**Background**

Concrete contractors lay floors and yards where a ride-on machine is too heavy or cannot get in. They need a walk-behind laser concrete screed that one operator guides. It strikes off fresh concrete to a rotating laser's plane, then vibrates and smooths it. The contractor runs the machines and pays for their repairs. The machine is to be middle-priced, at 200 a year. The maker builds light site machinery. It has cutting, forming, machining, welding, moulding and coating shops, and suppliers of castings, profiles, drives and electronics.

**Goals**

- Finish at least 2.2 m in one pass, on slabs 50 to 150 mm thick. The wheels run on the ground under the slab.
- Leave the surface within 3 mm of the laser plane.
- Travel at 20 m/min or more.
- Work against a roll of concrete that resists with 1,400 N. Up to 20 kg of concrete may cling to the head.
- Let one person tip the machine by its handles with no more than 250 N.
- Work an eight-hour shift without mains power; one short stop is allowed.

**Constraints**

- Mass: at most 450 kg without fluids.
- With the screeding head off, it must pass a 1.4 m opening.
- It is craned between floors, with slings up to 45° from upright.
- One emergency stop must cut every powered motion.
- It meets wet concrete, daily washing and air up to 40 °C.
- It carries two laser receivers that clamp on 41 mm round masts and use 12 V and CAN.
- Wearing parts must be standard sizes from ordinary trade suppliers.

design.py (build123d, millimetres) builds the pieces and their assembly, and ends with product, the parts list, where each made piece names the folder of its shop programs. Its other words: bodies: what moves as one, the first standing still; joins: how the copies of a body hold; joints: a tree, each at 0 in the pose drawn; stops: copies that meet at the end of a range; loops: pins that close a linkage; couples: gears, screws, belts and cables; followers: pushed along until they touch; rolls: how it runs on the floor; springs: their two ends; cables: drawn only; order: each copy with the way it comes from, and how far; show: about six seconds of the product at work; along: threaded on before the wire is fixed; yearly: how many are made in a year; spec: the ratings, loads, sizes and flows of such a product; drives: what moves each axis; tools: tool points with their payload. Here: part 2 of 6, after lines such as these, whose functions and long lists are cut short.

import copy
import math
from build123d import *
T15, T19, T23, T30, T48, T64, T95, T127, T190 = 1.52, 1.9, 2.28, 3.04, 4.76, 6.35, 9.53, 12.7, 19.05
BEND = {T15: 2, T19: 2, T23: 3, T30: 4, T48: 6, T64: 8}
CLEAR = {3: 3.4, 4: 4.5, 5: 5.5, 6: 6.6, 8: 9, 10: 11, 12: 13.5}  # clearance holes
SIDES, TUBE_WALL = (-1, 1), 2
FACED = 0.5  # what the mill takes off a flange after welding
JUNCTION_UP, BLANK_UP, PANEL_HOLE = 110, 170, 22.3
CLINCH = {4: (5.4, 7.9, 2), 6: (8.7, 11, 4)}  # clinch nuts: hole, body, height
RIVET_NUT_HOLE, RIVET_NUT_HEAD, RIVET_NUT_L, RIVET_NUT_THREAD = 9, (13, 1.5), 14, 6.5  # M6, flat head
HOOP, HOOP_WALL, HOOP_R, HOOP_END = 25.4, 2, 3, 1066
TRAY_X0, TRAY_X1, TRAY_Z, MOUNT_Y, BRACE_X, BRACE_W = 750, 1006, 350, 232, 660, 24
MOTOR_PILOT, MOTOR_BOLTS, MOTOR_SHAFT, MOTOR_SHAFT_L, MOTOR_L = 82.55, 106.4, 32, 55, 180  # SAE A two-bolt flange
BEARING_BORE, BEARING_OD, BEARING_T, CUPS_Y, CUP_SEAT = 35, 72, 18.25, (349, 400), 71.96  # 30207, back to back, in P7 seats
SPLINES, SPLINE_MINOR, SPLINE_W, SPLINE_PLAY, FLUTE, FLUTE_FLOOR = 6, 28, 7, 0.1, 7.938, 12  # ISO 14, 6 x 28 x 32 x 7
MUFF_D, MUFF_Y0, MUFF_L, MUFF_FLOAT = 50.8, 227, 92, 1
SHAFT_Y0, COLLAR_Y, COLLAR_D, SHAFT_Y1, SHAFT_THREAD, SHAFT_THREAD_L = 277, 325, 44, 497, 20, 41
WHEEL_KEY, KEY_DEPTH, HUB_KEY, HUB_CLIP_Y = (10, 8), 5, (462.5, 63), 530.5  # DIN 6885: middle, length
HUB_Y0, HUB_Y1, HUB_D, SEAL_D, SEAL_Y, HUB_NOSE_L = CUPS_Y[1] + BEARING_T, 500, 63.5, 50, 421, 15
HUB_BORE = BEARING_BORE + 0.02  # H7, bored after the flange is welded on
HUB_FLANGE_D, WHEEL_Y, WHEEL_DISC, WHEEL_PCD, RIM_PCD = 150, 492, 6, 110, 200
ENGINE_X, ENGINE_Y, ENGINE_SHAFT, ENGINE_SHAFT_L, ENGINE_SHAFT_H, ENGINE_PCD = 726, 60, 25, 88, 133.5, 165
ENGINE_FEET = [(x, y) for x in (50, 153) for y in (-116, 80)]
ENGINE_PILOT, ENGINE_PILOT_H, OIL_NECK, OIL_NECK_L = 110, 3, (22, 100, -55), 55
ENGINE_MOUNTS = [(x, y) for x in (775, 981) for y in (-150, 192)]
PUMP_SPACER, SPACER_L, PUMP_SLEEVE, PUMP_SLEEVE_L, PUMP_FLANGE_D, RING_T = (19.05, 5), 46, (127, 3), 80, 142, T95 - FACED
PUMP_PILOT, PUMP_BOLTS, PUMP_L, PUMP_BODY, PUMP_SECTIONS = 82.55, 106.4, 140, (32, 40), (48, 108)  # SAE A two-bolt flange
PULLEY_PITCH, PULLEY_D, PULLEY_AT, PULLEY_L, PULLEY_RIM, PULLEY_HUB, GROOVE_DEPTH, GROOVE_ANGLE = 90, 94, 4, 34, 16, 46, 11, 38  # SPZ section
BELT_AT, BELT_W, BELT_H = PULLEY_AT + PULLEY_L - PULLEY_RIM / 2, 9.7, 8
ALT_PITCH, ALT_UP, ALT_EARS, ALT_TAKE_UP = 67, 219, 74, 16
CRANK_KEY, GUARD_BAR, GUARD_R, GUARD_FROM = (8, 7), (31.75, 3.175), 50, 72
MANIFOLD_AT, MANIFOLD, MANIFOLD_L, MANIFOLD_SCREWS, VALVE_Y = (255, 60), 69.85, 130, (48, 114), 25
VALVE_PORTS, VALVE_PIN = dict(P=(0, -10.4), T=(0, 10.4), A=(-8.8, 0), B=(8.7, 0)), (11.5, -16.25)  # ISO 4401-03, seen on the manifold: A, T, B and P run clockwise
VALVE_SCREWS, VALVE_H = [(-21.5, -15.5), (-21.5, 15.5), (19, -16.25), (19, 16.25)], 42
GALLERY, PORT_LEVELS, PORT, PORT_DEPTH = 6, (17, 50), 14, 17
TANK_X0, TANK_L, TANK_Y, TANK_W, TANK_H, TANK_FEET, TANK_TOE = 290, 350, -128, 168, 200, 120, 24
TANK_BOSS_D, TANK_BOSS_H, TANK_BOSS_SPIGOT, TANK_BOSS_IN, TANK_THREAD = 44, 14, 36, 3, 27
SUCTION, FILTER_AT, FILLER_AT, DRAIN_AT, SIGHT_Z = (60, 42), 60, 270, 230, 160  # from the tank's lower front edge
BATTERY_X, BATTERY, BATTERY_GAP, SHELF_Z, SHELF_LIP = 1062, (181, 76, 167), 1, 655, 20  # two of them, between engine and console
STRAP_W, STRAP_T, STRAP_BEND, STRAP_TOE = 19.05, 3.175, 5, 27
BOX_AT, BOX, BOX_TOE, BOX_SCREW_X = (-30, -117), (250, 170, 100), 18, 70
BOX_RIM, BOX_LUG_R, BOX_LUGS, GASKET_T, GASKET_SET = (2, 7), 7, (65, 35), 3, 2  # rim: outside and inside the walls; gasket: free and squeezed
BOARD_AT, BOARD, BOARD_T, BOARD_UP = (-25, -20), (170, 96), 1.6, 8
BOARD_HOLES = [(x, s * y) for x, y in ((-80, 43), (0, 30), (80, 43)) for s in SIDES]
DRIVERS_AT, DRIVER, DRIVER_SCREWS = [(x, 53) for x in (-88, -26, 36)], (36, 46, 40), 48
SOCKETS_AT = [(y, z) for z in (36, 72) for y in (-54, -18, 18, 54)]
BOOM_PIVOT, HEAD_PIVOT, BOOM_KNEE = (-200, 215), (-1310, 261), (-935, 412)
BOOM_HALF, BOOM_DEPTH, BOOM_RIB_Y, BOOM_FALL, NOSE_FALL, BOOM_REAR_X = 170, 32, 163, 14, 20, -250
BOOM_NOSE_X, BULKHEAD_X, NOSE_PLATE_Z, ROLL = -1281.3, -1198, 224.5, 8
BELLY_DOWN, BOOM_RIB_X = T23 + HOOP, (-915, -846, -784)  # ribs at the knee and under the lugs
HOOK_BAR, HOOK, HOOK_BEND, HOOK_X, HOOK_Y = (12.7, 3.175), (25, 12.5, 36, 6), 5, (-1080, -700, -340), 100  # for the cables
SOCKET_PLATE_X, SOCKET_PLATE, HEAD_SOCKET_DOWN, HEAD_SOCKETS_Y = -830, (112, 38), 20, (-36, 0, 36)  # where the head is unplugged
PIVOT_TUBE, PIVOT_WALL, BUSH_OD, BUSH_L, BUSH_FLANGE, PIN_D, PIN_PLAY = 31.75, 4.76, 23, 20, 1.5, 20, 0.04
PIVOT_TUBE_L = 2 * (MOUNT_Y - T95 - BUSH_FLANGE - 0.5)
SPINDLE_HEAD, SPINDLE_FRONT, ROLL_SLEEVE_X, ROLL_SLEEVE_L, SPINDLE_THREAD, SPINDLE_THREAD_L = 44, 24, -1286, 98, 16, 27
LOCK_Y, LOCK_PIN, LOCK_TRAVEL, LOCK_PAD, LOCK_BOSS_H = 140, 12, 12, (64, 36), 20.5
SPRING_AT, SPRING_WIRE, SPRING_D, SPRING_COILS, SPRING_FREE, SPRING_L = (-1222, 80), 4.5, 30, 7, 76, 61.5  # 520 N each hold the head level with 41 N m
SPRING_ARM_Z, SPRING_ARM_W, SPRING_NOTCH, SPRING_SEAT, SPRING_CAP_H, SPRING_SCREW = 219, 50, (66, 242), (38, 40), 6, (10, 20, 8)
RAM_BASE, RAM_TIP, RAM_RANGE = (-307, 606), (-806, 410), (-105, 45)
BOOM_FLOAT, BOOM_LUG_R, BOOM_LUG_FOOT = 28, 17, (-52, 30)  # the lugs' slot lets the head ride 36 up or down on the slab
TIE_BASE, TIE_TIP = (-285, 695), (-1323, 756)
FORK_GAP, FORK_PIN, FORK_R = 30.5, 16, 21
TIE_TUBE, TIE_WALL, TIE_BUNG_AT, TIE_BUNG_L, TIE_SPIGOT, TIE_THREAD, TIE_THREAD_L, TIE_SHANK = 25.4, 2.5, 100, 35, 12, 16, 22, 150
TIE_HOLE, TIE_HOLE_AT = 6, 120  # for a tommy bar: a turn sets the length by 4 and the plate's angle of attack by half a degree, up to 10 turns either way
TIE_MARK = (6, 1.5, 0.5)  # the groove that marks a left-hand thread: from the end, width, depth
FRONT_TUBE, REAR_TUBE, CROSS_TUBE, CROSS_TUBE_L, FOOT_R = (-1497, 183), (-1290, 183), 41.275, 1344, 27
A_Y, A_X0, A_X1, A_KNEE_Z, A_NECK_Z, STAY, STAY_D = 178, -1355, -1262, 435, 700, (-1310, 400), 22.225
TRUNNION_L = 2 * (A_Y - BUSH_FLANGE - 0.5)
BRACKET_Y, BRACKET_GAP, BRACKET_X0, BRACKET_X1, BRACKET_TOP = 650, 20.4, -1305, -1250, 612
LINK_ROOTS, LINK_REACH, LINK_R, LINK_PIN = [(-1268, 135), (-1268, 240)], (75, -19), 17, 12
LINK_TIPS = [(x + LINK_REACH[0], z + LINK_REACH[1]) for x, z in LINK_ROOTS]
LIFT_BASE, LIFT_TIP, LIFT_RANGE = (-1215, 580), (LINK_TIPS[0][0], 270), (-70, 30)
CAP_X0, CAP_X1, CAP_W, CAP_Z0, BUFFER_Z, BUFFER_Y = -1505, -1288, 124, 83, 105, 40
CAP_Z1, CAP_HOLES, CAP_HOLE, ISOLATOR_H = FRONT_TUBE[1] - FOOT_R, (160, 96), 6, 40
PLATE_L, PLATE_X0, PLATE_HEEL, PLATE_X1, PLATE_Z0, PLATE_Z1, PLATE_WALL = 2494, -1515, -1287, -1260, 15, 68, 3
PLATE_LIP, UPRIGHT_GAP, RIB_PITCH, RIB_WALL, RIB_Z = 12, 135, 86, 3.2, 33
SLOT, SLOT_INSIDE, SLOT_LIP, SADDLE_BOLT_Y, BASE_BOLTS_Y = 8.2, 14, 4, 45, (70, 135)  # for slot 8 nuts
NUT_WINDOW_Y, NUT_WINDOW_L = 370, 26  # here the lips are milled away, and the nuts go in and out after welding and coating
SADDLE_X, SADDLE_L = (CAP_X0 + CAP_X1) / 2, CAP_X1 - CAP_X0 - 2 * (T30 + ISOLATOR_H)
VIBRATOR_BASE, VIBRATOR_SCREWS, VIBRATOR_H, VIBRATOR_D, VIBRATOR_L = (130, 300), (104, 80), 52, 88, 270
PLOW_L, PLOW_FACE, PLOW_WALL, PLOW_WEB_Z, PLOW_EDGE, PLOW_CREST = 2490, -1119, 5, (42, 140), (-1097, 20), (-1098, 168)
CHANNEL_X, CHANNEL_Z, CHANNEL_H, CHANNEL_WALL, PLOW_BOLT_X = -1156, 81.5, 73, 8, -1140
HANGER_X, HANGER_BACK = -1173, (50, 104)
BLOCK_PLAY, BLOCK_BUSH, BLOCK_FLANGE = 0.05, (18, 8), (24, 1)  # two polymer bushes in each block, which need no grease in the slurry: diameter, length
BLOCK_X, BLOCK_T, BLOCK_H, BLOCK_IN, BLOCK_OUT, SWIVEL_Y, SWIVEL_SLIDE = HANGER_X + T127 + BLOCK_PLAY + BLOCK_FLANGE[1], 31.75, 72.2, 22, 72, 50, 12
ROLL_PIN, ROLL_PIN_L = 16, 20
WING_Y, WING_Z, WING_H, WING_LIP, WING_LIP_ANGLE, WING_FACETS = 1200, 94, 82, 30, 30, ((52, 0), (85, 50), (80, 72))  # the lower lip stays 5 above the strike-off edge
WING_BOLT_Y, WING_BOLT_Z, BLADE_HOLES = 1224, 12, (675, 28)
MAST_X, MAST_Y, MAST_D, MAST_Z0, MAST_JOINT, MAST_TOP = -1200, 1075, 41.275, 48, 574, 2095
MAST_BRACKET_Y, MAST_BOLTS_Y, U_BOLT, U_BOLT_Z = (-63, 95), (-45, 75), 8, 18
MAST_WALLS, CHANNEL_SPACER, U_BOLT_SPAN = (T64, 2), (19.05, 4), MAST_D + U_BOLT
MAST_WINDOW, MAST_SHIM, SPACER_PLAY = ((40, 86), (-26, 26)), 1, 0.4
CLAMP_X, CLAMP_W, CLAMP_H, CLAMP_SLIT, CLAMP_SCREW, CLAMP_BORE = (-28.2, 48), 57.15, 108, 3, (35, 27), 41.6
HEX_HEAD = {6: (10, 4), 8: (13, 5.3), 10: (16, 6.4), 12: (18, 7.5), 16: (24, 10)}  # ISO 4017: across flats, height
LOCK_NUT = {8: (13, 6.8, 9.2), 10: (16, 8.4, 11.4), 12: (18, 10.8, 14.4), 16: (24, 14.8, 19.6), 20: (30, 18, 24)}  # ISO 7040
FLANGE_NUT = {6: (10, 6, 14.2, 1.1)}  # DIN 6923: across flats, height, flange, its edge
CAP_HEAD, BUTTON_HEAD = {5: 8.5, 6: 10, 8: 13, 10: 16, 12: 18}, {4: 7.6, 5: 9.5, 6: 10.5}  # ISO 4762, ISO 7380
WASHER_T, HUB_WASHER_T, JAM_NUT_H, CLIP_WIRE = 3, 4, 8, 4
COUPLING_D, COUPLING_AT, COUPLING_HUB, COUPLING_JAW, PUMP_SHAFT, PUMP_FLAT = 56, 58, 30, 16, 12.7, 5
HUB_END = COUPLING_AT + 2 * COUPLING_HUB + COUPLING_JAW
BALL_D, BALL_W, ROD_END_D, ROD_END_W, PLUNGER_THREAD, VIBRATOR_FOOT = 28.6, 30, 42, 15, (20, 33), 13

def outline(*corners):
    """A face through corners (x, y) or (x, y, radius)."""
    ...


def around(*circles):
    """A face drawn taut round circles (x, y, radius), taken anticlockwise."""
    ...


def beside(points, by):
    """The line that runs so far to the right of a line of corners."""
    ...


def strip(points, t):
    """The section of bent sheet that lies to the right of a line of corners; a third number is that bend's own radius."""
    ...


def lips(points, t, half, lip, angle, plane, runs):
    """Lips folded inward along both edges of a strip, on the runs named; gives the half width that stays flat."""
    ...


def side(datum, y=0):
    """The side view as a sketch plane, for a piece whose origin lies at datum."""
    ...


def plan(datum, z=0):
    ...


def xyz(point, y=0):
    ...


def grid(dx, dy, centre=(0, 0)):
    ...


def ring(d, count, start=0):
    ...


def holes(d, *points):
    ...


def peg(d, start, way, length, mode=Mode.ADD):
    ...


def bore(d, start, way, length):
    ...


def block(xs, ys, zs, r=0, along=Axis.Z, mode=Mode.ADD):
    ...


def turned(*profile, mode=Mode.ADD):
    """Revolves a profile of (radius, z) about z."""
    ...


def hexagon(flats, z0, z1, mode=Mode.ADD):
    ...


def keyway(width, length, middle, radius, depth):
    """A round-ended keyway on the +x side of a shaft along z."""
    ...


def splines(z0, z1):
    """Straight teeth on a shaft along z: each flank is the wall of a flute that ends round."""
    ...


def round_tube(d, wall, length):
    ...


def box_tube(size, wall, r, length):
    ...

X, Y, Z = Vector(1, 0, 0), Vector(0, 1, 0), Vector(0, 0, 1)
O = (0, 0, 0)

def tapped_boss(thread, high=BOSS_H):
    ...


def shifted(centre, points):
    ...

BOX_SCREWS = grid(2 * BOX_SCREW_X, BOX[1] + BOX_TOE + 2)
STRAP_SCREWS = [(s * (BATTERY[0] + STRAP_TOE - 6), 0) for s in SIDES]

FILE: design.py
def wheel_shaft_profile():
    """(radius, z) from the inner end to the threaded one."""
    stub, seat, thread = MOTOR_SHAFT / 2, BEARING_BORE / 2, SHAFT_THREAD / 2
    collar, shoulder, end = COLLAR_Y - SHAFT_Y0, CUPS_Y[0] - BEARING_T - SHAFT_Y0, SHAFT_Y1 - SHAFT_Y0
    return [(stub - 1, 0), (stub, 1), (stub, collar), (COLLAR_D / 2, collar), (COLLAR_D / 2, shoulder), (seat, shoulder), (seat, end - 1), (seat - 1, end),
            (thread, end), (thread, end + SHAFT_THREAD_L - 2), (thread - 2, end + SHAFT_THREAD_L)]


STUB_FLUTES = (-FLUTE, MUFF_Y0 + MUFF_L + MUFF_FLOAT - SHAFT_Y0)


def make_wheel_shaft():
    profile = wheel_shaft_profile()
    with BuildPart() as shaft:
        turned((0, 0), *profile, (0, profile[-1][1]))
        splines(*STUB_FLUTES)
        keyway(WHEEL_KEY[0], HUB_KEY[1], HUB_KEY[0] - SHAFT_Y0, BEARING_BORE / 2, KEY_DEPTH)
        bore(CLIP_HOLE, (-SHAFT_THREAD, 0, HUB_CLIP_Y - SHAFT_Y0), X, 2 * SHAFT_THREAD)
    return shaft.part


HUB_KEYWAY = 3.3  # depth in a hub, DIN 6885


def muff_grooves():
    """The corners of the broach."""
    tip, flank = MOTOR_SHAFT / 2 + 1.5 * SPLINE_PLAY, (SPLINE_W + SPLINE_PLAY) / 2
    tooth = [(tip, -flank), (tip, flank), (flank / math.tan(math.pi / SPLINES), flank)]
    return [tuple(Vector(corner).rotate(Axis.Z, 360 * k / SPLINES))[:2] for k in range(SPLINES) for corner in tooth]


def make_muff():
    inner, outer = (SPLINE_MINOR + SPLINE_PLAY) / 2, MUFF_D / 2
    with BuildPart() as muff:  # greased; it floats on both splines, so that neither shaft loads the other's bearings
        turned((inner + 1, 0), (outer, 0), (outer, MUFF_L), (inner + 1, MUFF_L), (inner, MUFF_L - 1), (inner, 1))
        extrude(outline(*muff_grooves()), MUFF_L, mode=Mode.SUBTRACT)
    return muff.part


def make_hub_boss():
    inner, length = HUB_BORE / 2, HUB_Y1 - HUB_Y0
    with BuildPart() as boss:
        turned((inner + 1, 0), (SEAL_D / 2 - 1, 0), (SEAL_D / 2, 2), (SEAL_D / 2, HUB_NOSE_L), (HUB_D / 2, HUB_NOSE_L), (HUB_D / 2, length), (inner, length), (inner, 1))
        block((0, BEARING_BORE / 2 + HUB_KEYWAY), (-WHEEL_KEY[0] / 2, WHEEL_KEY[0] / 2), (0, length), mode=Mode.SUBTRACT)
    return boss.part


def make_hub_flange(stock=0):
    with BuildPart() as flange:
        with BuildSketch():
            Circle(HUB_FLANGE_D / 2)
            holes(HUB_D + 0.3, O)
            holes(12, *ring(WHEEL_PCD, 4, 45))  # M12
        extrude(amount=T127 - FACED + stock)
    return flange.part


# ---------------------------------------------------------------- power pack; on the crankshaft z points to the pump and x up
def make_engine_plate():
    (x0, y0), (x1, y1) = ENGINE_MOUNTS[0], ENGINE_MOUNTS[-1]
    with BuildPart() as plate:
        with BuildSketch(plan((ENGINE_X, ENGINE_Y))):
            with Locations(((x0 + x1) / 2, (y0 + y1) / 2)):
                RectangleRounded(x1 - x0 + 44, y1 - y0 + 44, 22)
            with Locations(((x0 + x1) / 2, ENGINE_Y - 18)):
                RectangleRounded(x1 - x0 - 50, 130, 20, mode=Mode.SUBTRACT)  # under the sump
            holes(CLEAR[8], *ENGINE_MOUNTS)
            holes(CLEAR[10], *shifted((ENGINE_X, ENGINE_Y), ENGINE_FEET))
        extrude(amount=T127)
    return plate.part


def make_pump_ring(stock=0):
    with BuildPart() as plate:  # sits on the engine's pilot; it is bored in line with the pump's
        with BuildSketch(Plane.XY.offset(-stock)):
            add(around(*[(x, y, 14) for x, y in ring(ENGINE_PCD, 4, 45)]))
            holes(ENGINE_PILOT + 0.05, O)
            holes(CLEAR[8], *ring(ENGINE_PCD, 4, 45))
        extrude(amount=RING_T + stock)
    return plate.part


def make_pump_spacer():
    return round_tube(*PUMP_SPACER, SPACER_L - RING_T)


def make_pump_plate():
    with BuildPart() as plate:
        with BuildSketch():
            corner = ENGINE_PCD / 2 * math.sqrt(0.5)
            add(around((-corner, -corner, 22), (ALT_UP + 35, -ALT_EARS, 20), (ALT_UP + 35, ALT_EARS, 20), (-corner, corner, 22)))
            holes(70, O)
            holes(CLEAR[8], *ring(ENGINE_PCD, 4, 45))
            with Locations((ALT_UP, 0)):
                SlotCenterToCenter(ALT_TAKE_UP, ALT_PITCH + 12, mode=Mode.SUBTRACT)
                with Locations((0, -ALT_EARS), (0, ALT_EARS)):
                    SlotCenterToCenter(ALT_TAKE_UP, CLEAR[8], mode=Mode.SUBTRACT)  # the belt is tensioned here
        extrude(amount=T95)
    return plate.part


def make_belt_guard():
    with BuildPart() as guard:
        with BuildLine() as path:
            Line((GUARD_FROM, -GUARD_R), (ALT_UP, -GUARD_R))
            ThreePointArc((ALT_UP, -GUARD_R), (ALT_UP + GUARD_R, 0), (ALT_UP, GUARD_R))
            Line((ALT_UP, GUARD_R), (GUARD_FROM, GUARD_R))
        with BuildSketch(Plane((GUARD_FROM, -GUARD_R, 0), Z, X)):
            Rectangle(*GUARD_BAR)
        sweep(path=path.line)
    return guard.part


KEY_HOLE, KEY_HOLE_Z = 12, HUB_END - COUPLING_HUB / 2 - SPACER_L - T95  # reaches the set screw of the pump's hub


def make_pump_sleeve():
    with BuildPart() as sleeve:
        add(round_tube(*PUMP_SLEEVE, PUMP_SLEEVE_L))
        bore(KEY_HOLE, (0, 0, KEY_HOLE_Z), -Y, PUMP_SLEEVE[0])
    return sleeve.part


def make_pump_flange(stock=0):
    with BuildPart() as flange:
        with BuildSketch():
            Circle(PUMP_FLANGE_D / 2)
            holes(PUMP_PILOT + 0.05, O)
            holes(10, *ring(PUMP_BOLTS, 2))  # M10
        extrude(amount=T127 - FACED + stock)
    return flange.part


def v_groove(d, middle):
    """The corners of an SPZ groove in a pulley of that outer diameter."""
    root = BELT_W / 2 - GROOVE_DEPTH * math.tan(math.radians(GROOVE_ANGLE / 2))
    return [(d / 2, middle - BELT_W / 2), (d / 2 - GROOVE_DEPTH, middle - root), (d / 2 - GROOVE_DEPTH, middle + root), (d / 2, middle + BELT_W / 2)]


PULLEY_SCREW_Z = 9


def make_pulley():
    inner, step = ENGINE_SHAFT / 2, PULLEY_L - PULLEY_RIM
    with BuildPart() as pulley:
        turned((inner, 0), (PULLEY_HUB / 2, 0), (PULLEY_HUB / 2, step), (PULLEY_D / 2, step), *v_groove(PULLEY_D, BELT_AT - PULLEY_AT), (PULLEY_D / 2, PULLEY_L), (inner, PULLEY_L))
        block((0, inner + HUB_KEYWAY), (-CRANK_KEY[0] / 2, CRANK_KEY[0] / 2), (0, PULLEY_L), mode=Mode.SUBTRACT)
        bore(6, (0, 0, PULLEY_SCREW_Z), Y, PULLEY_HUB)  # M6 set screw
    return pulley.part


# ---------------------------------------------------------------- hydraulics and electrics
VALVE_SEATS = [Pos(0, s * VALVE_Y, MANIFOLD) * Rot(0, 0, 90 + 90 * s) for s in SIDES]


def manifold_drillings():
    """(mouth, way, diameter, depth, thread pitch). Each valve has its own section of the pump; the right one is turned round, so that one gallery joins both T."""
    half, end, (low, high), found = MANIFOLD / 2, MANIFOLD_L / 2, PORT_LEVELS, []

    def inlet(mouth, way, depth):
        return [(mouth, way, GALLERY + 1, depth, 0), (mouth, way, PORT, PORT_DEPTH, 1.5)]

    for s, seat in zip(SIDES, VALVE_SEATS):
        for name, point in VALVE_PORTS.items():
            found.append(((seat * Pos(point)).position, -Z, GALLERY, MANIFOLD - (high if name == "P" else low) + 3, 0))
        found += [((seat * Pos(point)).position, -Z, 5, 13, 0.8) for point in VALVE_SCREWS]
        found.append(((seat * Pos(VALVE_PIN)).position, -Z, 4, 5, 0))  # for the valve's locating pin
        found += inlet((0, s * end, high), -s * Y, end - VALVE_Y + VALVE_PORTS["P"][1] + 2)
        for i in SIDES:
            found += inlet((i * half, s * VALVE_Y, low), -i * X, half - VALVE_PORTS["B"][0] - 0.5)
    found += inlet((0, end, low), -Y, end + VALVE_Y - VALVE_PORTS["T"][1] + 2)
    return found + [((x, y, MANIFOLD), -Z, CLEAR[6], MANIFOLD, 0) for x, y in grid(*MANIFOLD_SCREWS)]


def make_manifold():
    with BuildPart() as manifold:
        Box(MANIFOLD, MANIFOLD_L, MANIFOLD, align=(Align.CENTER, Align.CENTER, Align.MIN))
        for mouth, way, d, depth, _ in manifold_drillings():
            bore(d, mouth, way, depth)
    return manifold.part


def make_tank_wrap():
    with BuildPart() as wrap:
        with BuildSketch(Plane.XZ):
            add(strip([(TANK_L, TANK_H), (TANK_L, 0), (0, 0), (0, TANK_H)], T19))
        extrude(amount=TANK_W / 2 + 4, both=True)
        bore(TANK_BOSS_SPIGOT + 0.3, (DRAIN_AT, 0, 0), Z, T19)
        bore(TANK_BOSS_SPIGOT + 0.3, (TANK_L, 0, SIGHT_Z), -X, T19)
    return wrap.part


def make_tank_wall():
    with BuildPart() as wall:
        with BuildSketch(Plane.XZ):
            add(outline((T19, T19, BEND[T19]), (TANK_L - T19, T19, BEND[T19]), (TANK_L - T19, TANK_H), (T19, TANK_H)))
        extrude(amount=T19 / 2, both=True)
    return wall.part


def make_tank_side():
    with BuildPart() as wall:
        add(make_tank_wall())
        bore(TANK_BOSS_SPIGOT + 0.3, xyz(SUCTION, -T19), Y, 2 * T19)
    return wall.part


def make_tank_top():
    with BuildPart() as top:
        with BuildSketch():
            with Locations((TANK_L / 2, 0)):
                RectangleRounded(TANK_L + 8, TANK_W + 8, 3)
            holes(TANK_BOSS_SPIGOT + 0.3, (FILTER_AT, 0), (FILLER_AT, 0))
        extrude(amount=T19)
    return top.part


def make_tank_foot():
    with BuildPart() as foot:
        with BuildSketch():
            RectangleRounded(TANK_L + 2 * TANK_TOE, 30, 5)
            holes(CLEAR[6], *ring(TANK_L + TANK_TOE, 2))
        extrude(amount=T48)
    return foot.part


def make_tank_boss():
    with BuildPart() as boss:
        turned((TANK_THREAD / 2, -TANK_BOSS_IN), (TANK_BOSS_SPIGOT / 2, -TANK_BOSS_IN), (TANK_BOSS_SPIGOT / 2, 0), (TANK_BOSS_D / 2, 0), (TANK_BOSS_D / 2, TANK_BOSS_H), (TANK_THREAD / 2, TANK_BOSS_H))  # M27 x 2
    return boss.part


def strap_line():
    """The middle of the flat bar that holds both batteries down."""
    half, low = BATTERY[0] + BATTERY_GAP + STRAP_T / 2, STRAP_T / 2
    return [(-half - STRAP_TOE, low), (-half, low), (-half, BATTERY[2] + low), (half, BATTERY[2] + low), (half, low), (half + STRAP_TOE, low)]


def make_battery_strap():
    with BuildPart() as strap:
        with BuildLine() as path:
            FilletPolyline(*[xyz(corner) for corner in strap_line()], radius=STRAP_BEND)
        with BuildSketch(Plane(path.line @ 0, Y, X)):
            Rectangle(STRAP_W, STRAP_T)
        sweep(path=path.line)
        with Locations(*STRAP_SCREWS):
            Hole(CLEAR[6] / 2)
    return strap.part


BOARD_POSTS, DRIVER_POSTS = shifted(BOARD_AT, BOARD_HOLES), [(x + s * DRIVER_SCREWS / 2, y) for x, y in DRIVERS_AT for s in SIDES]


BOX_WALL_H = BOX[2] - T48
COVER_SCREWS = [*grid(BOX[0] + 2 * BOX_LUG_R - 2, 2 * BOX_LUGS[0]), *grid(2 * BOX_LUGS[1], BOX[1] + 2 * BOX_LUG_R - 2)]  # outside the walls


def make_control_box():
    l, w = BOX[0] / 2, BOX[1] / 2
    with BuildPart() as box:  # its sides and rim are welded in all round
        with BuildSketch(Plane.XZ):
            add(strip([(l, BOX_WALL_H), (l, 0), (-l, 0), (-l, BOX_WALL_H)], T15))
        extrude(amount=w, both=True)
        block((-BOX_SCREW_X - 15, BOX_SCREW_X + 15), (-w - BOX_TOE, w + BOX_TOE), (0, T15), 3)  # feet
        with Locations(*BOX_SCREWS):
            Hole(CLEAR[6] / 2)
        with Locations(*BOARD_POSTS, *DRIVER_POSTS):
            Hole(4.2 / 2)  # clinch standoffs
        for y, z in SOCKETS_AT:
            bore(PANEL_HOLE, (l, y, z), -X, T15)
    return box.part


def make_box_side():
    l = BOX[0] / 2 - T15
    with BuildPart() as wall:
        with BuildSketch(Plane.XZ):
            add(outline((-l, T15, BEND[T15]), (l, T15, BEND[T15]), (l, BOX_WALL_H), (-l, BOX_WALL_H)))
        extrude(amount=T15 / 2, both=True)
    return wall.part


def box_top(t, hole, opening=True):
    """Rim, gasket and cover share one outline."""
    with BuildPart() as top:
        with BuildSketch():
            RectangleRounded(BOX[0] + 2 * BOX_RIM[0], BOX[1] + 2 * BOX_RIM[0], 4)
            with Locations(*COVER_SCREWS):
                RectangleRounded(2 * BOX_LUG_R, 2 * BOX_LUG_R, 3.5)
            holes(hole, *COVER_SCREWS)
            if opening:
                RectangleRounded(BOX[0] - 2 * BOX_RIM[1], BOX[1] - 2 * BOX_RIM[1], 4, mode=Mode.SUBTRACT)
        extrude(amount=t)
    return top.part


def make_box_rim():
    return box_top(T48, 4)  # M4


def make_box_gasket():
    return box_top(GASKET_T, CLEAR[4])


def make_box_cover():
    return box_top(T19, CLEAR[4], opening=False)


def make_control_board():
    with BuildPart() as board:
        with BuildSketch():
            Rectangle(*BOARD)
            holes(3.2, *BOARD_HOLES)
        extrude(amount=BOARD_T)
    return board.part


# ---------------------------------------------------------------- boom
def boom_top(x, down=0):
    """The point at x that lies so far under the boom's back."""
    fall = math.radians(BOOM_FALL if x > BOOM_KNEE[0] else NOSE_FALL)
    return (x, BOOM_KNEE[1] - abs(x - BOOM_KNEE[0]) * math.tan(fall) - down / math.cos(fall))


def boom_knee(down):
    return beside([boom_top(BOOM_NOSE_X), BOOM_KNEE, boom_top(BOOM_REAR_X)], down)[1]


def make_boom_back():
    with BuildPart() as back:
        with BuildSketch(side(BOOM_PIVOT)):
            add(strip([boom_top(BOOM_NOSE_X + T127), BOOM_KNEE, boom_top(BOOM_REAR_X)], T23))
        extrude(amount=BOOM_HALF, both=True)
    return back.part


def make_boom_belly():
    with BuildPart() as belly:
        with BuildSketch(side(BOOM_PIVOT)):
            add(strip([boom_top(BULKHEAD_X + T64 + 3, BELLY_DOWN), boom_knee(BELLY_DOWN), boom_top(BOOM_REAR_X - 10, BELLY_DOWN)], T15))
        extrude(amount=BOOM_RIB_Y - T64 / 2, both=True)
    return belly.part


def make_boom_side():
    nose, (x, z), r = BOOM_NOSE_X + T127, BOOM_PIVOT, 26
    with BuildPart() as bar:
        with BuildSketch(side(BOOM_PIVOT)):
            add(outline(boom_top(nose, T23), boom_top(nose, BOOM_DEPTH), (*boom_knee(BOOM_DEPTH), 20), boom_top(x, BOOM_DEPTH), boom_top(x, T23), (*boom_knee(T23), BEND[T23])))
            with Locations(BOOM_PIVOT):
                Circle(r)
            holes(PIVOT_TUBE + 0.3, BOOM_PIVOT)
        extrude(amount=T64 / 2, both=True)
    return bar.part


def make_boom_rib():
    return box_tube(HOOP, HOOP_WALL, HOOP_R, 2 * BOOM_RIB_Y - T64)


def hook_line():
    (foot, deep, wide, tip), z = HOOK, -HOOK_BAR[1] / 2
    return [(0, -wide / 2 - foot, z), (0, -wide / 2, z), (0, -wide / 2, z - deep), (0, wide / 2, z - deep), (0, wide / 2, z - deep + tip)]


def make_cable_hook():
    with BuildPart() as hook:
        with BuildLine() as path:
            FilletPolyline(*hook_line(), radius=HOOK_BEND)
        with BuildSketch(Plane(hook_line()[0], X, Y)):
            Rectangle(*HOOK_BAR)
        sweep(path=path.line)
    return hook.part


def make_socket_plate():
    with BuildPart() as plate:
        with BuildSketch(Plane.YZ):
            w, high = SOCKET_PLATE[0] / 2, SOCKET_PLATE[1]
            add(outline((-w, -high, 12), (w, -high, 12), (w, 0), (-w, 0)))
            holes(PANEL_HOLE, *[(y, -HEAD_SOCKET_DOWN) for y in HEAD_SOCKETS_Y])
        extrude(amount=T30)
    return plate.part


def make_boom_lug():
    x, z = RAM_TIP
    with BuildPart() as lug:  # the actuator lifts by the slot's rear end; for screeding it runs out until its bolt stands in the middle, and the head floats on its plate
        with BuildSketch(side(RAM_TIP)):
            add(around(*[(*boom_top(x + toe), 0) for toe in BOOM_LUG_FOOT], (x, z, BOOM_LUG_R), (x - BOOM_FLOAT, z, BOOM_LUG_R)))
            with Locations((x - BOOM_FLOAT / 2, z)):
                SlotCenterToCenter(BOOM_FLOAT, FORK_PIN + 0.3, mode=Mode.SUBTRACT)
        extrude(amount=T64 / 2, both=True)
    return lug.part

def make_nose_plate():
    w, top, bottom = BOOM_RIB_Y + T64 / 2, boom_top(BOOM_NOSE_X + T127)[1] - HEAD_PIVOT[1], NOSE_PLATE_Z - HEAD_PIVOT[1]
    with BuildPart() as plate:  # its lower corners stop the head's roll on the rear cross tube
        with BuildSketch(Plane.YZ):
            add(outline((-w, bottom), (w, bottom), (w, top), (-w, top)))
            holes(PIVOT_TUBE + 0.3, O)
            holes(PLUNGER_THREAD[0] + 0.3, (-LOCK_Y, 0))
            with Locations(*[(s * SPRING_AT[1], bottom) for s in SIDES]):  # for the springs' arms
                RectangleRounded(SPRING_NOTCH[0], 2 * (SPRING_NOTCH[1] - NOSE_PLATE_Z), 4, mode=Mode.SUBTRACT)
        extrude(amount=T127)
    return plate.part


def make_lock_boss():
    return tapped_boss(PLUNGER_THREAD[0], LOCK_BOSS_H)  # M20 x 1.5


def make_bulkhead():
    w, top, low = BOOM_RIB_Y - T64 / 2, boom_top(BULKHEAD_X, T23)[1] - HEAD_PIVOT[1], boom_top(BULKHEAD_X, BOOM_DEPTH)[1] - HEAD_PIVOT[1]
    with BuildPart() as plate:
        with BuildSketch(Plane.YZ):
            add(outline((-w, low), (-65, low, 10), (-25, -26, 15), (25, -26, 15), (65, low, 10), (w, low), (w, top), (-w, top)))
            holes(PIVOT_TUBE + 0.3, O)
        extrude(amount=T64)
    return plate.part


BUSH_SEAT = BUSH_L + 4


def bushed_tube(length):
    with BuildPart() as tube:
        add(round_tube(PIVOT_TUBE, PIVOT_WALL, length))
        for mouth, way in ((O, Z), ((0, 0, length), -Z)):
            bore(BUSH_OD - 0.5, mouth, way, BUSH_SEAT + 0.5)  # drilled, then reamed
            bore(BUSH_OD, mouth, way, BUSH_SEAT)
    return tube.part


def make_pivot_tube():
    return bushed_tube(PIVOT_TUBE_L)


def make_trunnion():
    return bushed_tube(TRUNNION_L)


def make_roll_sleeve():
    return bushed_tube(ROLL_SLEEVE_L)


# Shoulder and journal stand clear, so that the nut draws the pads up to the nose plate and sets their play.
SPINDLE_WASHER = ROLL_SLEEVE_X + ROLL_SLEEVE_L + BUSH_FLANGE - HEAD_PIVOT[0]
SPINDLE_SHOULDER, SPINDLE_END = ROLL_SLEEVE_X - BUSH_FLANGE - 0.5 - HEAD_PIVOT[0], SPINDLE_WASHER - 1


def spindle_profile():
    head, shank, thread, tip = SPINDLE_HEAD / 2, (PIN_D - PIN_PLAY) / 2, SPINDLE_THREAD / 2, SPINDLE_END + SPINDLE_THREAD_L
    return [(head, -SPINDLE_FRONT), (head, SPINDLE_SHOULDER), (shank, SPINDLE_SHOULDER), (shank, SPINDLE_END - 0.5), (shank - 0.5, SPINDLE_END), (thread, SPINDLE_END), (thread, tip - 1.5), (thread - 1.5, tip)]


def make_roll_spindle():
    profile = spindle_profile()
    with BuildPart() as spindle:
        turned((0, profile[0][1]), *profile, (0, profile[-1][1]))
        bore(PIVOT_TUBE + 0.25, (-SPINDLE_HEAD, 0, 0), X, 2 * SPINDLE_HEAD)
    return spindle.part


def make_lock_pad():
    with BuildPart() as pad:  # greased; it slides on the nose plate, and keeps the head's yaw off the spindle
        with BuildSketch():
            RectangleRounded(*LOCK_PAD, 5)
            SlotCenterToCenter(2, LOCK_PIN + 0.3, mode=Mode.SUBTRACT)
        extrude(amount=T127)
    return pad.part


def make_spring_arm():
    root, low = HEAD_PIVOT[0] + PIVOT_TUBE / 2 - SPRING_AT[0], HEAD_PIVOT[1] + 8 - SPRING_ARM_Z
    with BuildPart() as arm:
        with BuildSketch(Plane.XZ):
            add(strip([(SPRING_D / 2 + 2, 0), (root, 0, 11), (root, low)], T64))
        extrude(amount=SPRING_ARM_W / 2, both=True)
        Hole(SPRING_SCREW[0] / 2 + 0.15)
    return arm.part


def make_roll_spring():
    return round_tube(SPRING_D, SPRING_WIRE, SPRING_L)


SPRING_TRAVEL, SPRING_TAP = SPRING_SCREW[1] - T64, 20


def spring_cap_profile():
    """(radius, z) from the stem's end to the crown; z = 0 is the spring's foot."""
    stem, rim, top = SPRING_D / 2 - SPRING_WIRE - 0.5, SPRING_D / 2, SPRING_L + SPRING_CAP_H
    return [(stem - 1, SPRING_TRAVEL), (stem, SPRING_TRAVEL + 1), (stem, SPRING_L), (rim, SPRING_L), (rim, SPRING_L + SPRING_CAP_H / 2), (3, top)]


def make_spring_cap():
    profile = spring_cap_profile()
    with BuildPart() as cap:  # its screw keeps the spring preloaded, so that it just touches its seat when the head is level
        turned((0, profile[0][1]), *profile, (0, profile[-1][1]))
        bore(SPRING_SCREW[2], (0, 0, SPRING_TRAVEL), Z, SPRING_TAP)  # M8
    return cap.part


def make_spring_seat():
    with BuildPart() as seat:
        Box(*SPRING_SEAT, T64, align=(Align.MAX, Align.CENTER, Align.MIN))
    return seat.part


CLIP_HOLE, CLIP_OFF, PIN_TAIL = 4.5, 5.3, 9  # the R-clip lies against a 3 mm washer


def pivot_pin(grip):
    with BuildPart() as pin:
        Cylinder((PIN_D - PIN_PLAY) / 2, grip + 2 * (CLIP_OFF + PIN_TAIL))
        chamfer(pin.edges().filter_by(GeomType.CIRCLE), 1)
        for s in SIDES:
            bore(CLIP_HOLE, (-PIN_D, 0, s * (grip / 2 + CLIP_OFF)), X, 2 * PIN_D)
    return pin.part


def make_boom_pin():
    return pivot_pin(2 * MOUNT_Y)


def make_head_pin():
    return pivot_pin(2 * (A_Y + T64))


TIE_L, RAM_L, LIFT_L = math.dist(TIE_BASE, TIE_TIP), math.dist(RAM_BASE, RAM_TIP), math.dist(LIFT_BASE, LIFT_TIP)
TIE_TUBE_L = round(TIE_L) - 2 * (TIE_BUNG_AT + TIE_BUNG_L)


def make_tie_tube():
    with BuildPart() as tube:
        add(round_tube(TIE_TUBE, TIE_WALL, TIE_TUBE_L))
        bore(TIE_HOLE, (0, -TIE_TUBE / 2, TIE_HOLE_AT), Y, TIE_TUBE)
    return tube.part


def make_tie_bung():
    spigot, end = TIE_TUBE / 2 - TIE_WALL - 0.15, TIE_BUNG_L + TIE_SPIGOT
    with BuildPart() as bung:  # M16
        turned((TIE_THREAD / 2, 0), (TIE_TUBE / 2, 0), (TIE_TUBE / 2, TIE_BUNG_L), (spigot, TIE_BUNG_L), (spigot, end), (TIE_THREAD / 2 + 0.25, end), (TIE_THREAD / 2 + 0.25, TIE_THREAD_L), (TIE_THREAD / 2, TIE_THREAD_L))
    return bung.part


def make_lh_bung():
    (z, wide, deep), r = TIE_MARK, TIE_TUBE / 2
    with BuildPart() as bung:  # M16 left-hand, which makes the tie rod a turnbuckle
        add(make_tie_bung())
        turned((r - deep, z), (r, z), (r, z + wide), (r - deep, z + wide), mode=Mode.SUBTRACT)
    return bung.part


# ---------------------------------------------------------------- head frame
FOOT_X, FOOT_TOP = FRONT_TUBE[0] - FOOT_R, FRONT_TUBE[1] + FOOT_R


def a_plate(s):
    (x, z), low = TIE_TIP, HEAD_PIVOT[1]
    line = [(s * A_Y, CAP_Z1 - low), (s * A_Y, A_KNEE_Z - low), (s * FORK_GAP / 2, A_NECK_Z - low), (s * FORK_GAP / 2, z + FORK_R - low)]
    knee, neck = Vector(0, *line[1]), Vector(0, *line[2])
    slope = (neck - knee).length
    with BuildPart() as plate:
        with BuildSketch(Plane.YZ):
            add(strip(line[::s], T64))
        extrude(amount=HEAD_PIVOT[0] - FOOT_X, both=True)
        with BuildSketch(side(HEAD_PIVOT)):
            add(outline((FOOT_X, CAP_Z1, FOOT_R), (A_X1, CAP_Z1, FOOT_R), (A_X1, A_NECK_Z + 15), (x + FORK_R, A_NECK_Z + 15), (x + FORK_R, z + FORK_R, FORK_R), (x - FORK_R, z + FORK_R, FORK_R),
                        (x - FORK_R, A_NECK_Z + 15), (A_X0, A_NECK_Z + 15), (A_X0, FOOT_TOP, 40), (FOOT_X, FOOT_TOP, FOOT_R)))
            holes(CROSS_TUBE + 0.3, FRONT_TUBE, REAR_TUBE)
            holes(PIN_D + 0.3, HEAD_PIVOT)
            holes(STAY_D + 0.3, STAY)
            holes(FORK_PIN + 0.3, TIE_TIP)
        extrude(amount=2 * A_Y, both=True, mode=Mode.INTERSECT)
        with BuildSketch(Plane(knee - X * HEAD_PIVOT[0], X, X.cross(neck - knee))):  # the leg narrows to the fork
            for wide, narrow in ((A_X0, x - FORK_R), (A_X1, x + FORK_R)):
                add(outline((wide, 12), (narrow, slope - 12), (narrow, slope + 60), (wide, slope + 60)))
        extrude(amount=60, both=True, mode=Mode.SUBTRACT)
    return plate.part


def make_left_a_plate():
    return a_plate(-1)


def make_right_a_plate():
    return a_plate(1)


STAY_L = 2 * (A_Y + T64)


def make_stay():
    return round_tube(STAY_D, TUBE_WALL, STAY_L)


def make_cross_tube():
    return round_tube(CROSS_TUBE, TUBE_WALL, CROSS_TUBE_L)


def make_lift_bracket():
    (x, z), ear = LIFT_BASE, BRACKET_X1 - LINK_ROOTS[0][0]
    low = LINK_ROOTS[0][1] - ear
    with BuildPart() as bracket:
        with BuildSketch(side(REAR_TUBE)):
            add(outline((FOOT_X, CAP_Z1, FOOT_R), (BRACKET_X1 - 2 * ear, CAP_Z1), (BRACKET_X1 - 2 * ear, low, ear), (BRACKET_X1, low, ear), (BRACKET_X1, z + 2, 8), (x - 22, z + 2, 3), (x - 12, z - 16, 8),
                        (x + 17, z - 16, 12), (x + 17, z + 12, 20), (x - 12, BRACKET_TOP, 40), (BRACKET_X0, BRACKET_TOP, 35), (BRACKET_X0, FOOT_TOP, 55), (FOOT_X, FOOT_TOP, FOOT_R)))
            holes(CROSS_TUBE + 0.3, FRONT_TUBE, REAR_TUBE)
            holes(LINK_PIN, LIFT_BASE, *LINK_ROOTS)
        extrude(amount=T48 / 2, both=True)
    return bracket.part


def make_mount_cap():
    half, low = (CAP_X1 - CAP_X0) / 2, CAP_Z0 - BUFFER_Z
    with BuildPart() as cap:
        with BuildSketch(Plane.XZ):
            add(strip([(-half, low), (-half, CAP_Z1 - BUFFER_Z), (half, CAP_Z1 - BUFFER_Z), (half, low)], T30))
        extrude(amount=CAP_W / 2, both=True)
        for s in SIDES:
            bore(CLEAR[8], (-half, s * BUFFER_Y, 0), X, 2 * half)
        with Locations(*grid(*CAP_HOLES)):
            Hole(CAP_HOLE / 2)
    return cap.part


# ---------------------------------------------------------------- vibrating plate
def plate_section():
    """The extruded pan: flat sole with a free trailing edge, raked rear wall, two uprights, and between them two ribs with T slots."""
    x, w, floor = SADDLE_X, PLATE_WALL, PLATE_Z0 + PLATE_WALL
    outer = [(PLATE_X1 + PLATE_LIP, PLATE_Z1 - w), (PLATE_X1, PLATE_Z1 - w), (PLATE_HEEL, PLATE_Z0), (PLATE_X0, PLATE_Z0)]
    a, b = [x + s * UPRIGHT_GAP / 2 for s in SIDES]
    front = [(a - w, floor), (a - w, PLATE_Z1 - w), (a - w - PLATE_LIP, PLATE_Z1 - w), (a - w - PLATE_LIP, PLATE_Z1), (a, PLATE_Z1), (a, floor)]
    rear = [(b, floor), (b, PLATE_Z1), (b + w, PLATE_Z1), (b + w, floor)]
    inner = beside(outer, w)[::-1]
    out, inside, mouth, lip = SLOT_INSIDE / 2 + RIB_WALL, SLOT_INSIDE / 2, SLOT / 2, RIB_Z - SLOT_LIP
    wall = [(out, floor), (out, RIB_Z), (mouth, RIB_Z), (mouth, lip), (inside, lip), (inside, floor)]
    rib = [(-u, z) for u, z in wall] + wall[::-1]
    corners = outer + inner[:1] + front + [p for s in SIDES for p in shifted((x + s * RIB_PITCH / 2, 0), rib)] + rear + inner[1:]
    return shifted((-SADDLE_X, -PLATE_Z0), corners)


NUT_WINDOWS = grid(RIB_PITCH, 2 * NUT_WINDOW_Y)


def make_plate():
    with BuildPart() as plate:
        with BuildSketch(Plane.XZ):
            add(outline(*plate_section()))
        extrude(amount=PLATE_L / 2, both=True)
        with BuildSketch(Plane.XY.offset(RIB_Z - PLATE_Z0)):
            with Locations(*NUT_WINDOWS):
                SlotCenterToCenter(NUT_WINDOW_L, SLOT_INSIDE, rotation=90)
        extrude(amount=-SLOT_LIP, mode=Mode.SUBTRACT)
    return plate.part


def make_plate_end():
    with BuildPart() as end:
        with BuildSketch(side((SADDLE_X, PLATE_Z0))):
            add(outline((PLATE_X0, PLATE_Z0), (PLATE_HEEL, PLATE_Z0), (PLATE_X1 + 2, PLATE_Z1), (PLATE_X0, PLATE_Z1)))
        extrude(amount=T30 / 2, both=True)
    return end.part


SADDLE_BOLTS, BASE_BOLTS = grid(RIB_PITCH, 2 * SADDLE_BOLT_Y), [p for y in BASE_BOLTS_Y for p in grid(RIB_PITCH, 2 * y)]


def make_saddle():
    half, low = SADDLE_L / 2, RIB_Z - BUFFER_Z
    with BuildPart() as saddle:
        with BuildSketch(Plane.XZ):
            add(strip([(half, BUFFER_Z - CAP_Z0), (half, low), (-half, low), (-half, BUFFER_Z - CAP_Z0)], T48))
        extrude(amount=CAP_W / 2, both=True)
        for s in SIDES:
            bore(CLEAR[8], (-half, s * BUFFER_Y, 0), X, 2 * half)
        with Locations(*SADDLE_BOLTS):
            Hole(CLEAR[8] / 2)
    return saddle.part


def make_vibrator_base():
    with BuildPart() as base:
        with BuildSketch():
            RectangleRounded(*VIBRATOR_BASE, 8)
            holes(8, *grid(*VIBRATOR_SCREWS))  # M8
            holes(CLEAR[8], *BASE_BOLTS)
        extrude(amount=T127)
    return base.part


# ---------------------------------------------------------------- plow and masts
LINK_L, LINK_BUSH = math.hypot(*LINK_REACH), 14


def make_link():
    with BuildPart() as link:
        with BuildSketch(Plane.XZ):
            add(around((0, 0, LINK_R), (0, LINK_L, LINK_R)))
            holes(LINK_BUSH, (0, 0), (0, LINK_L))
        extrude(amount=T190 / 2, both=True)
    return link.part


HANGER_Z0 = CHANNEL_Z - 30


def make_hanger_cheek():
    x, z = LIFT_TIP
    with BuildPart() as cheek:
        with BuildSketch(side(LIFT_TIP)):
            add(outline((x + 5, HANGER_Z0), (HANGER_X, HANGER_Z0), (HANGER_X, LINK_TIPS[1][1] - 30), (x + 15, z + 15, 14), (x - 15, z + 15, 14), (x - 18, LINK_TIPS[1][1]), (x - 18, LINK_TIPS[0][1] - 15, 20)))
            holes(LINK_PIN, LIFT_TIP, *LINK_TIPS)
        extrude(amount=T48 / 2, both=True)
    return cheek.part


def make_hanger_back():
    w, low = HANGER_BACK[0] / 2, HANGER_Z0 - CHANNEL_Z - 4
    with BuildPart() as back:
        with BuildSketch(Plane.YZ):
            add(outline((-w, low, 6), (w, low, 6), (w, low + HANGER_BACK[1], 6), (-w, low + HANGER_BACK[1], 6)))
            holes(12, O)  # M12
        extrude(amount=T127)
    return back.part


ROLL_HEAD, SWIVEL_X, SWIVEL_HOLE = 25, PLOW_BOLT_X - BLOCK_X, LINK_PIN
ROLL_SEAT, BLOCK_HOLE = ROLL_PIN_L - 2 * (BLOCK_PLAY + BLOCK_FLANGE[1]), SWIVEL_HOLE + 0.03  # with room for the anodising


def swivel_block(slide):
    with BuildPart() as part:
        block((0, BLOCK_T), (-BLOCK_IN, BLOCK_OUT), (-BLOCK_H / 2, BLOCK_H / 2))
        bore(BLOCK_BUSH[0], O, X, BLOCK_T)
        bore(ROLL_HEAD, (ROLL_SEAT, 0, 0), X, BLOCK_T)
        with BuildSketch():
            with Locations((SWIVEL_X, SWIVEL_Y)):
                SlotCenterToCenter(slide, BLOCK_HOLE, rotation=90) if slide else Circle(BLOCK_HOLE / 2)
        extrude(amount=BLOCK_H, both=True, mode=Mode.SUBTRACT)
    return part.part


def make_swivel_block():
    return swivel_block(0)


def make_sliding_block():
    return swivel_block(SWIVEL_SLIDE)  # the slot lets one end of the plow rise alone


def plow_section():
    """The extruded blade, bevelled to its strike-off edge, with a channel on its back."""
    face = [PLOW_CREST, (PLOW_FACE, PLOW_WEB_Z[1]), (PLOW_FACE, PLOW_WEB_Z[0]), PLOW_EDGE]
    back, web, gap = beside(face, PLOW_WALL)[::-1], PLOW_FACE - PLOW_WALL, CHANNEL_H / 2
    low, high = CHANNEL_Z - gap, CHANNEL_Z + gap
    sole, toe = [(back[1][0] + (back[1][1] - z) * (back[0][0] - back[1][0]) / (back[1][1] - back[0][1]), z) for z in (PLOW_EDGE[1], low - CHANNEL_WALL)]
    channel = [toe, (CHANNEL_X, low - CHANNEL_WALL), (CHANNEL_X, low), (web, low), (web, high), (CHANNEL_X, high), (CHANNEL_X, high + CHANNEL_WALL), (web, high + CHANNEL_WALL)]
    return shifted((-PLOW_FACE, -CHANNEL_Z), face + [sole] + channel + back[2:])


FACE_HOLES = [(s * WING_BOLT_Y, WING_Z - CHANNEL_Z + j * WING_BOLT_Z) for s in SIDES for j in SIDES]
FACE_HOLES += [(n * BLADE_HOLES[0], j * BLADE_HOLES[1]) for n in (-1, 0, 1) for j in SIDES]  # for a deeper blade


def make_plow():
    with BuildPart() as plow:
        with BuildSketch(Plane.XZ):
            add(outline(*plow_section()))
        extrude(amount=PLOW_L / 2, both=True)
        for s in SIDES:
            bore(SWIVEL_HOLE, (PLOW_BOLT_X - PLOW_FACE, s * (BRACKET_Y + SWIVEL_Y), CHANNEL_H), -Z, 2 * CHANNEL_H)
            for y in MAST_BOLTS_Y:
                bore(CLEAR[10], (PLOW_BOLT_X - PLOW_FACE, s * (MAST_Y + y), CHANNEL_H), -Z, 2 * CHANNEL_H)
        for y, z in FACE_HOLES:
            bore(CLEAR[8], (0, y, z), -X, PLOW_WALL)
    return plow.part


def make_wing():
    line = [(0, 0)]
    for length, turn in WING_FACETS:
        line.append((line[-1][0] + length * math.sin(math.radians(turn)), line[-1][1] + length * math.cos(math.radians(turn))))
    last = Vector(*line[3]) - Vector(*line[2])
    with BuildPart() as wing:
        flat = lips(line, T30, WING_H / 2 + 2, WING_LIP, WING_LIP_ANGLE, Plane.XY, {1: (8, 4), 2: (4, 0)})
        with BuildSketch():
            add(strip(line, T30))
        extrude(amount=flat, both=True)
        for j in SIDES:
            bore(CLEAR[8], (0, WING_BOLT_Y - WING_Y, j * WING_BOLT_Z), X, T30)
            for f in (0.25, 0.85):  # for an extension blade
                bore(CLEAR[6], Vector(*line[2], j * 28) + last * f, last.cross(Z), T30)
    return wing.part


MAST_WEB_X = MAST_X + MAST_D / 2


def make_mast_bracket():
    high, reach = (CHANNEL_H + MAST_SHIM) / 2 + CHANNEL_WALL + T48, PLOW_FACE - PLOW_WALL - 3 - MAST_WEB_X
    with BuildPart() as bracket:  # it hangs on the channel; shims fill what is left underneath
        with BuildSketch(Plane.XZ.offset(-MAST_BRACKET_Y[1])):
            add(strip([(reach, -high), (0, -high), (0, high), (reach, high)], T48))
        extrude(amount=MAST_BRACKET_Y[1] - MAST_BRACKET_Y[0])
        block((0, T48), *MAST_WINDOW, 4, Axis.X, Mode.SUBTRACT)
        for y, z in grid(U_BOLT_SPAN, 2 * U_BOLT_Z):
            bore(CLEAR[8], (0, y, z), X, T48)
        for y in MAST_BOLTS_Y:
            bore(CLEAR[10], (PLOW_BOLT_X - MAST_WEB_X, y, -high), Z, 2 * high)
    return bracket.part


def make_channel_spacer():
    return round_tube(*CHANNEL_SPACER, CHANNEL_H - SPACER_PLAY)


def make_lower_mast():
    return round_tube(MAST_D, MAST_WALLS[0], MAST_JOINT - MAST_Z0)


def make_upper_mast():
    return round_tube(MAST_D, MAST_WALLS[1], MAST_TOP - MAST_JOINT)


def make_mast_clamp():
    w = CLAMP_W / 2
    with BuildPart() as clamp:
        block(CLAMP_X, (-w, w), (-CLAMP_H / 2, CLAMP_H / 2))
        Hole(CLAMP_BORE / 2)
        block((0, CLAMP_X[1]), (-CLAMP_SLIT / 2, CLAMP_SLIT / 2), (-CLAMP_H / 2, CLAMP_H / 2), mode=Mode.SUBTRACT)
        block((MAST_D / 2 + 3, CLAMP_X[1]), (-w, w), (-CLAMP_SLIT / 2, CLAMP_SLIT / 2), mode=Mode.SUBTRACT)  # each screw draws its own pair of ears
        for j in SIDES:
            bore(8, (CLAMP_SCREW[0], -w, j * CLAMP_SCREW[1]), Y, w)  # M8
            bore(CLEAR[8], (CLAMP_SCREW[0], 0, j * CLAMP_SCREW[1]), Y, w)
    return clamp.part


# ---------------------------------------------------------------- bought: fasteners, bearings and fittings
def hex_head(flats, z0, z1):
    hexagon(flats, z0, z1)
    turned((flats / 2, z1), (flats, z1 - flats / 2 * math.tan(math.pi / 6)), (flats, z1), mode=Mode.SUBTRACT)


def stud(d, length, z=0):
    """A thread that hangs from z."""
    turned((0, z), (d / 2, z), (d / 2, z - length + d / 12), (d / 2 - d / 12, z - length), (0, z - length))


def make_hex_bolt(d, length):
    with BuildPart() as bolt:
        hex_head(HEX_HEAD[d][0], 0, HEX_HEAD[d][1])
        stud(d, length)
    return bolt.part


def make_cap_screw(d, length):
    with BuildPart() as screw:
        peg(CAP_HEAD[d], O, Z, d)
        hexagon(0.8 * d, d / 2, d, Mode.SUBTRACT)
        stud(d, length)
    return screw.part


def make_button_screw(d, length):
    r, h = BUTTON_HEAD[d] / 2, 0.55 * d
    with BuildPart() as screw:
        turned((0, 0), (r, 0), (r, 0.15 * h), (0.75 * r, 0.8 * h, d / 2), (0.4 * r, h), (0, h))
        hexagon(0.6 * d, h / 3, h, Mode.SUBTRACT)
        stud(d, length)
    return screw.part


def make_pan_screw():
    with BuildPart() as screw:  # M3 x 6
        turned((0, 0), (2.8, 0), (2.8, 2.4, 1.3), (0, 2.4))
        stud(3, 6)
    return screw.part


def make_set_screw():
    with BuildPart() as screw:  # M6 x 10
        stud(6, 10)
        hexagon(3, -3, 0, Mode.SUBTRACT)
    return screw.part


def make_lock_nut(d):
    flats, high, top = LOCK_NUT[d]
    with BuildPart() as nut:
        hex_head(flats, 0, high)
        turned((0, high), (0.47 * flats, high), (0.4 * flats, top), (0, top))
        Hole(d / 2)
    return nut.part


def make_thin_nut(d, flats, high):
    with BuildPart() as nut:
        hex_head(flats, 0, high)
        Hole(d / 2)
    return nut.part


def make_washer(hole, d, t):
    return round_tube(d, (d - hole) / 2, t)


def make_clinch_nut(d):
    hole, body, high = CLINCH[d]
    with BuildPart() as nut:
        turned((d / 2, -0.9), (hole / 2, -0.9), (hole / 2, 0), (body / 2, 0), (body / 2, high), (d / 2, high))
    return nut.part


def make_clinch_stud(d, length):
    with BuildPart() as pin:
        turned((0, 0), (d / 2, 0), (d / 2, length - 0.1 * d), (0.4 * d, length), (0, length))
    return pin.part


def make_flange_nut(d):
    flats, high, flange, edge = FLANGE_NUT[d]
    with BuildPart() as nut:  # without the teeth under its flange
        hex_head(flats, 0, high)
        turned((0, 0), (flange / 2, 0), (flange / 2, edge), (flats / 2, 2 * edge), (0, 2 * edge))
        Hole(d / 2)
    return nut.part


def make_rivet_nut():
    (head, high), body, neck = RIVET_NUT_HEAD, RIVET_NUT_HOLE / 2, RIVET_NUT_THREAD - RIVET_NUT_L
    with BuildPart() as nut:  # swollen into its hole, without the collar that folds up behind the wall
        turned((3, -RIVET_NUT_L), (body, -RIVET_NUT_L), (body, 0), (head / 2, 0), (head / 2, high), (3.6, high), (3.6, neck), (3, neck))
    return nut.part


def make_key(width, high, length):
    with BuildPart() as key:  # DIN 6885 A
        with BuildSketch(Plane.YZ):
            SlotOverall(length, width, rotation=90)
        extrude(amount=high)
    return key.part


def make_r_clip(pin):
    grip, loop, bend, y = (pin + CLIP_WIRE) / 2 + 0.05, 2.4 * CLIP_WIRE, 2 * CLIP_WIRE, 3.2 * CLIP_WIRE
    x = math.sqrt((grip + bend) ** 2 - y ** 2)
    back = -x - math.sqrt((bend + loop) ** 2 - (y - loop) ** 2)
    f, g, tip = loop / (loop + bend), grip / (grip + bend), 78 + back - loop - CLIP_WIRE / 2
    with BuildPart() as clip:
        with BuildLine() as wire:
            Line((tip, 0), (back, 0))
            a = TangentArc((back, 0), (back + f * (-x - back), loop + f * (y - loop)), tangent=(-1, 0))
            b = TangentArc(a @ 1, (-g * x, g * y), tangent=a % 1)
            c = TangentArc(b @ 1, (g * x, g * y), tangent=b % 1)
            TangentArc(c @ 1, (x + 0.77 * bend, y - 0.64 * bend), tangent=c % 1)
        with BuildSketch(Plane((tip, 0, 0), z_dir=(-1, 0, 0))):
            Circle(CLIP_WIRE / 2)
        sweep(path=wire.line)
    return clip.part


def make_clevis_pin(d, length, grip):
    with BuildPart() as pin:  # ISO 2341 B
        turned((0, 0), (d / 2 + 4.5, 0), (d / 2 + 4.5, 3.5), (d / 2 + 3.5, 4.5), (0, 4.5))
        stud(d - PIN_PLAY, length)
        bore(CLIP_HOLE, (-d, 0, -grip - CLIP_OFF), X, 2 * d)
    return pin.part


LOCK_PIN_L = 127


def make_ball_lock_pin():
    with BuildPart() as pin:  # its two balls are drawn let in
        peg(PIN_D + 6, O, Z, 3)
        stud(PIN_D - PIN_PLAY, LOCK_PIN_L)
    return pin.part


def make_pin_handle():
    with BuildPart() as handle:
        with BuildSketch(Plane.XY.offset(3)):
            SlotOverall(56, 26)
        extrude(amount=20)
        fillet(handle.faces().sort_by(Axis.Z)[-1].edges(), 1.5)
        peg(14, (0, 0, 23), Z, 5.5)  # button
    return handle.part
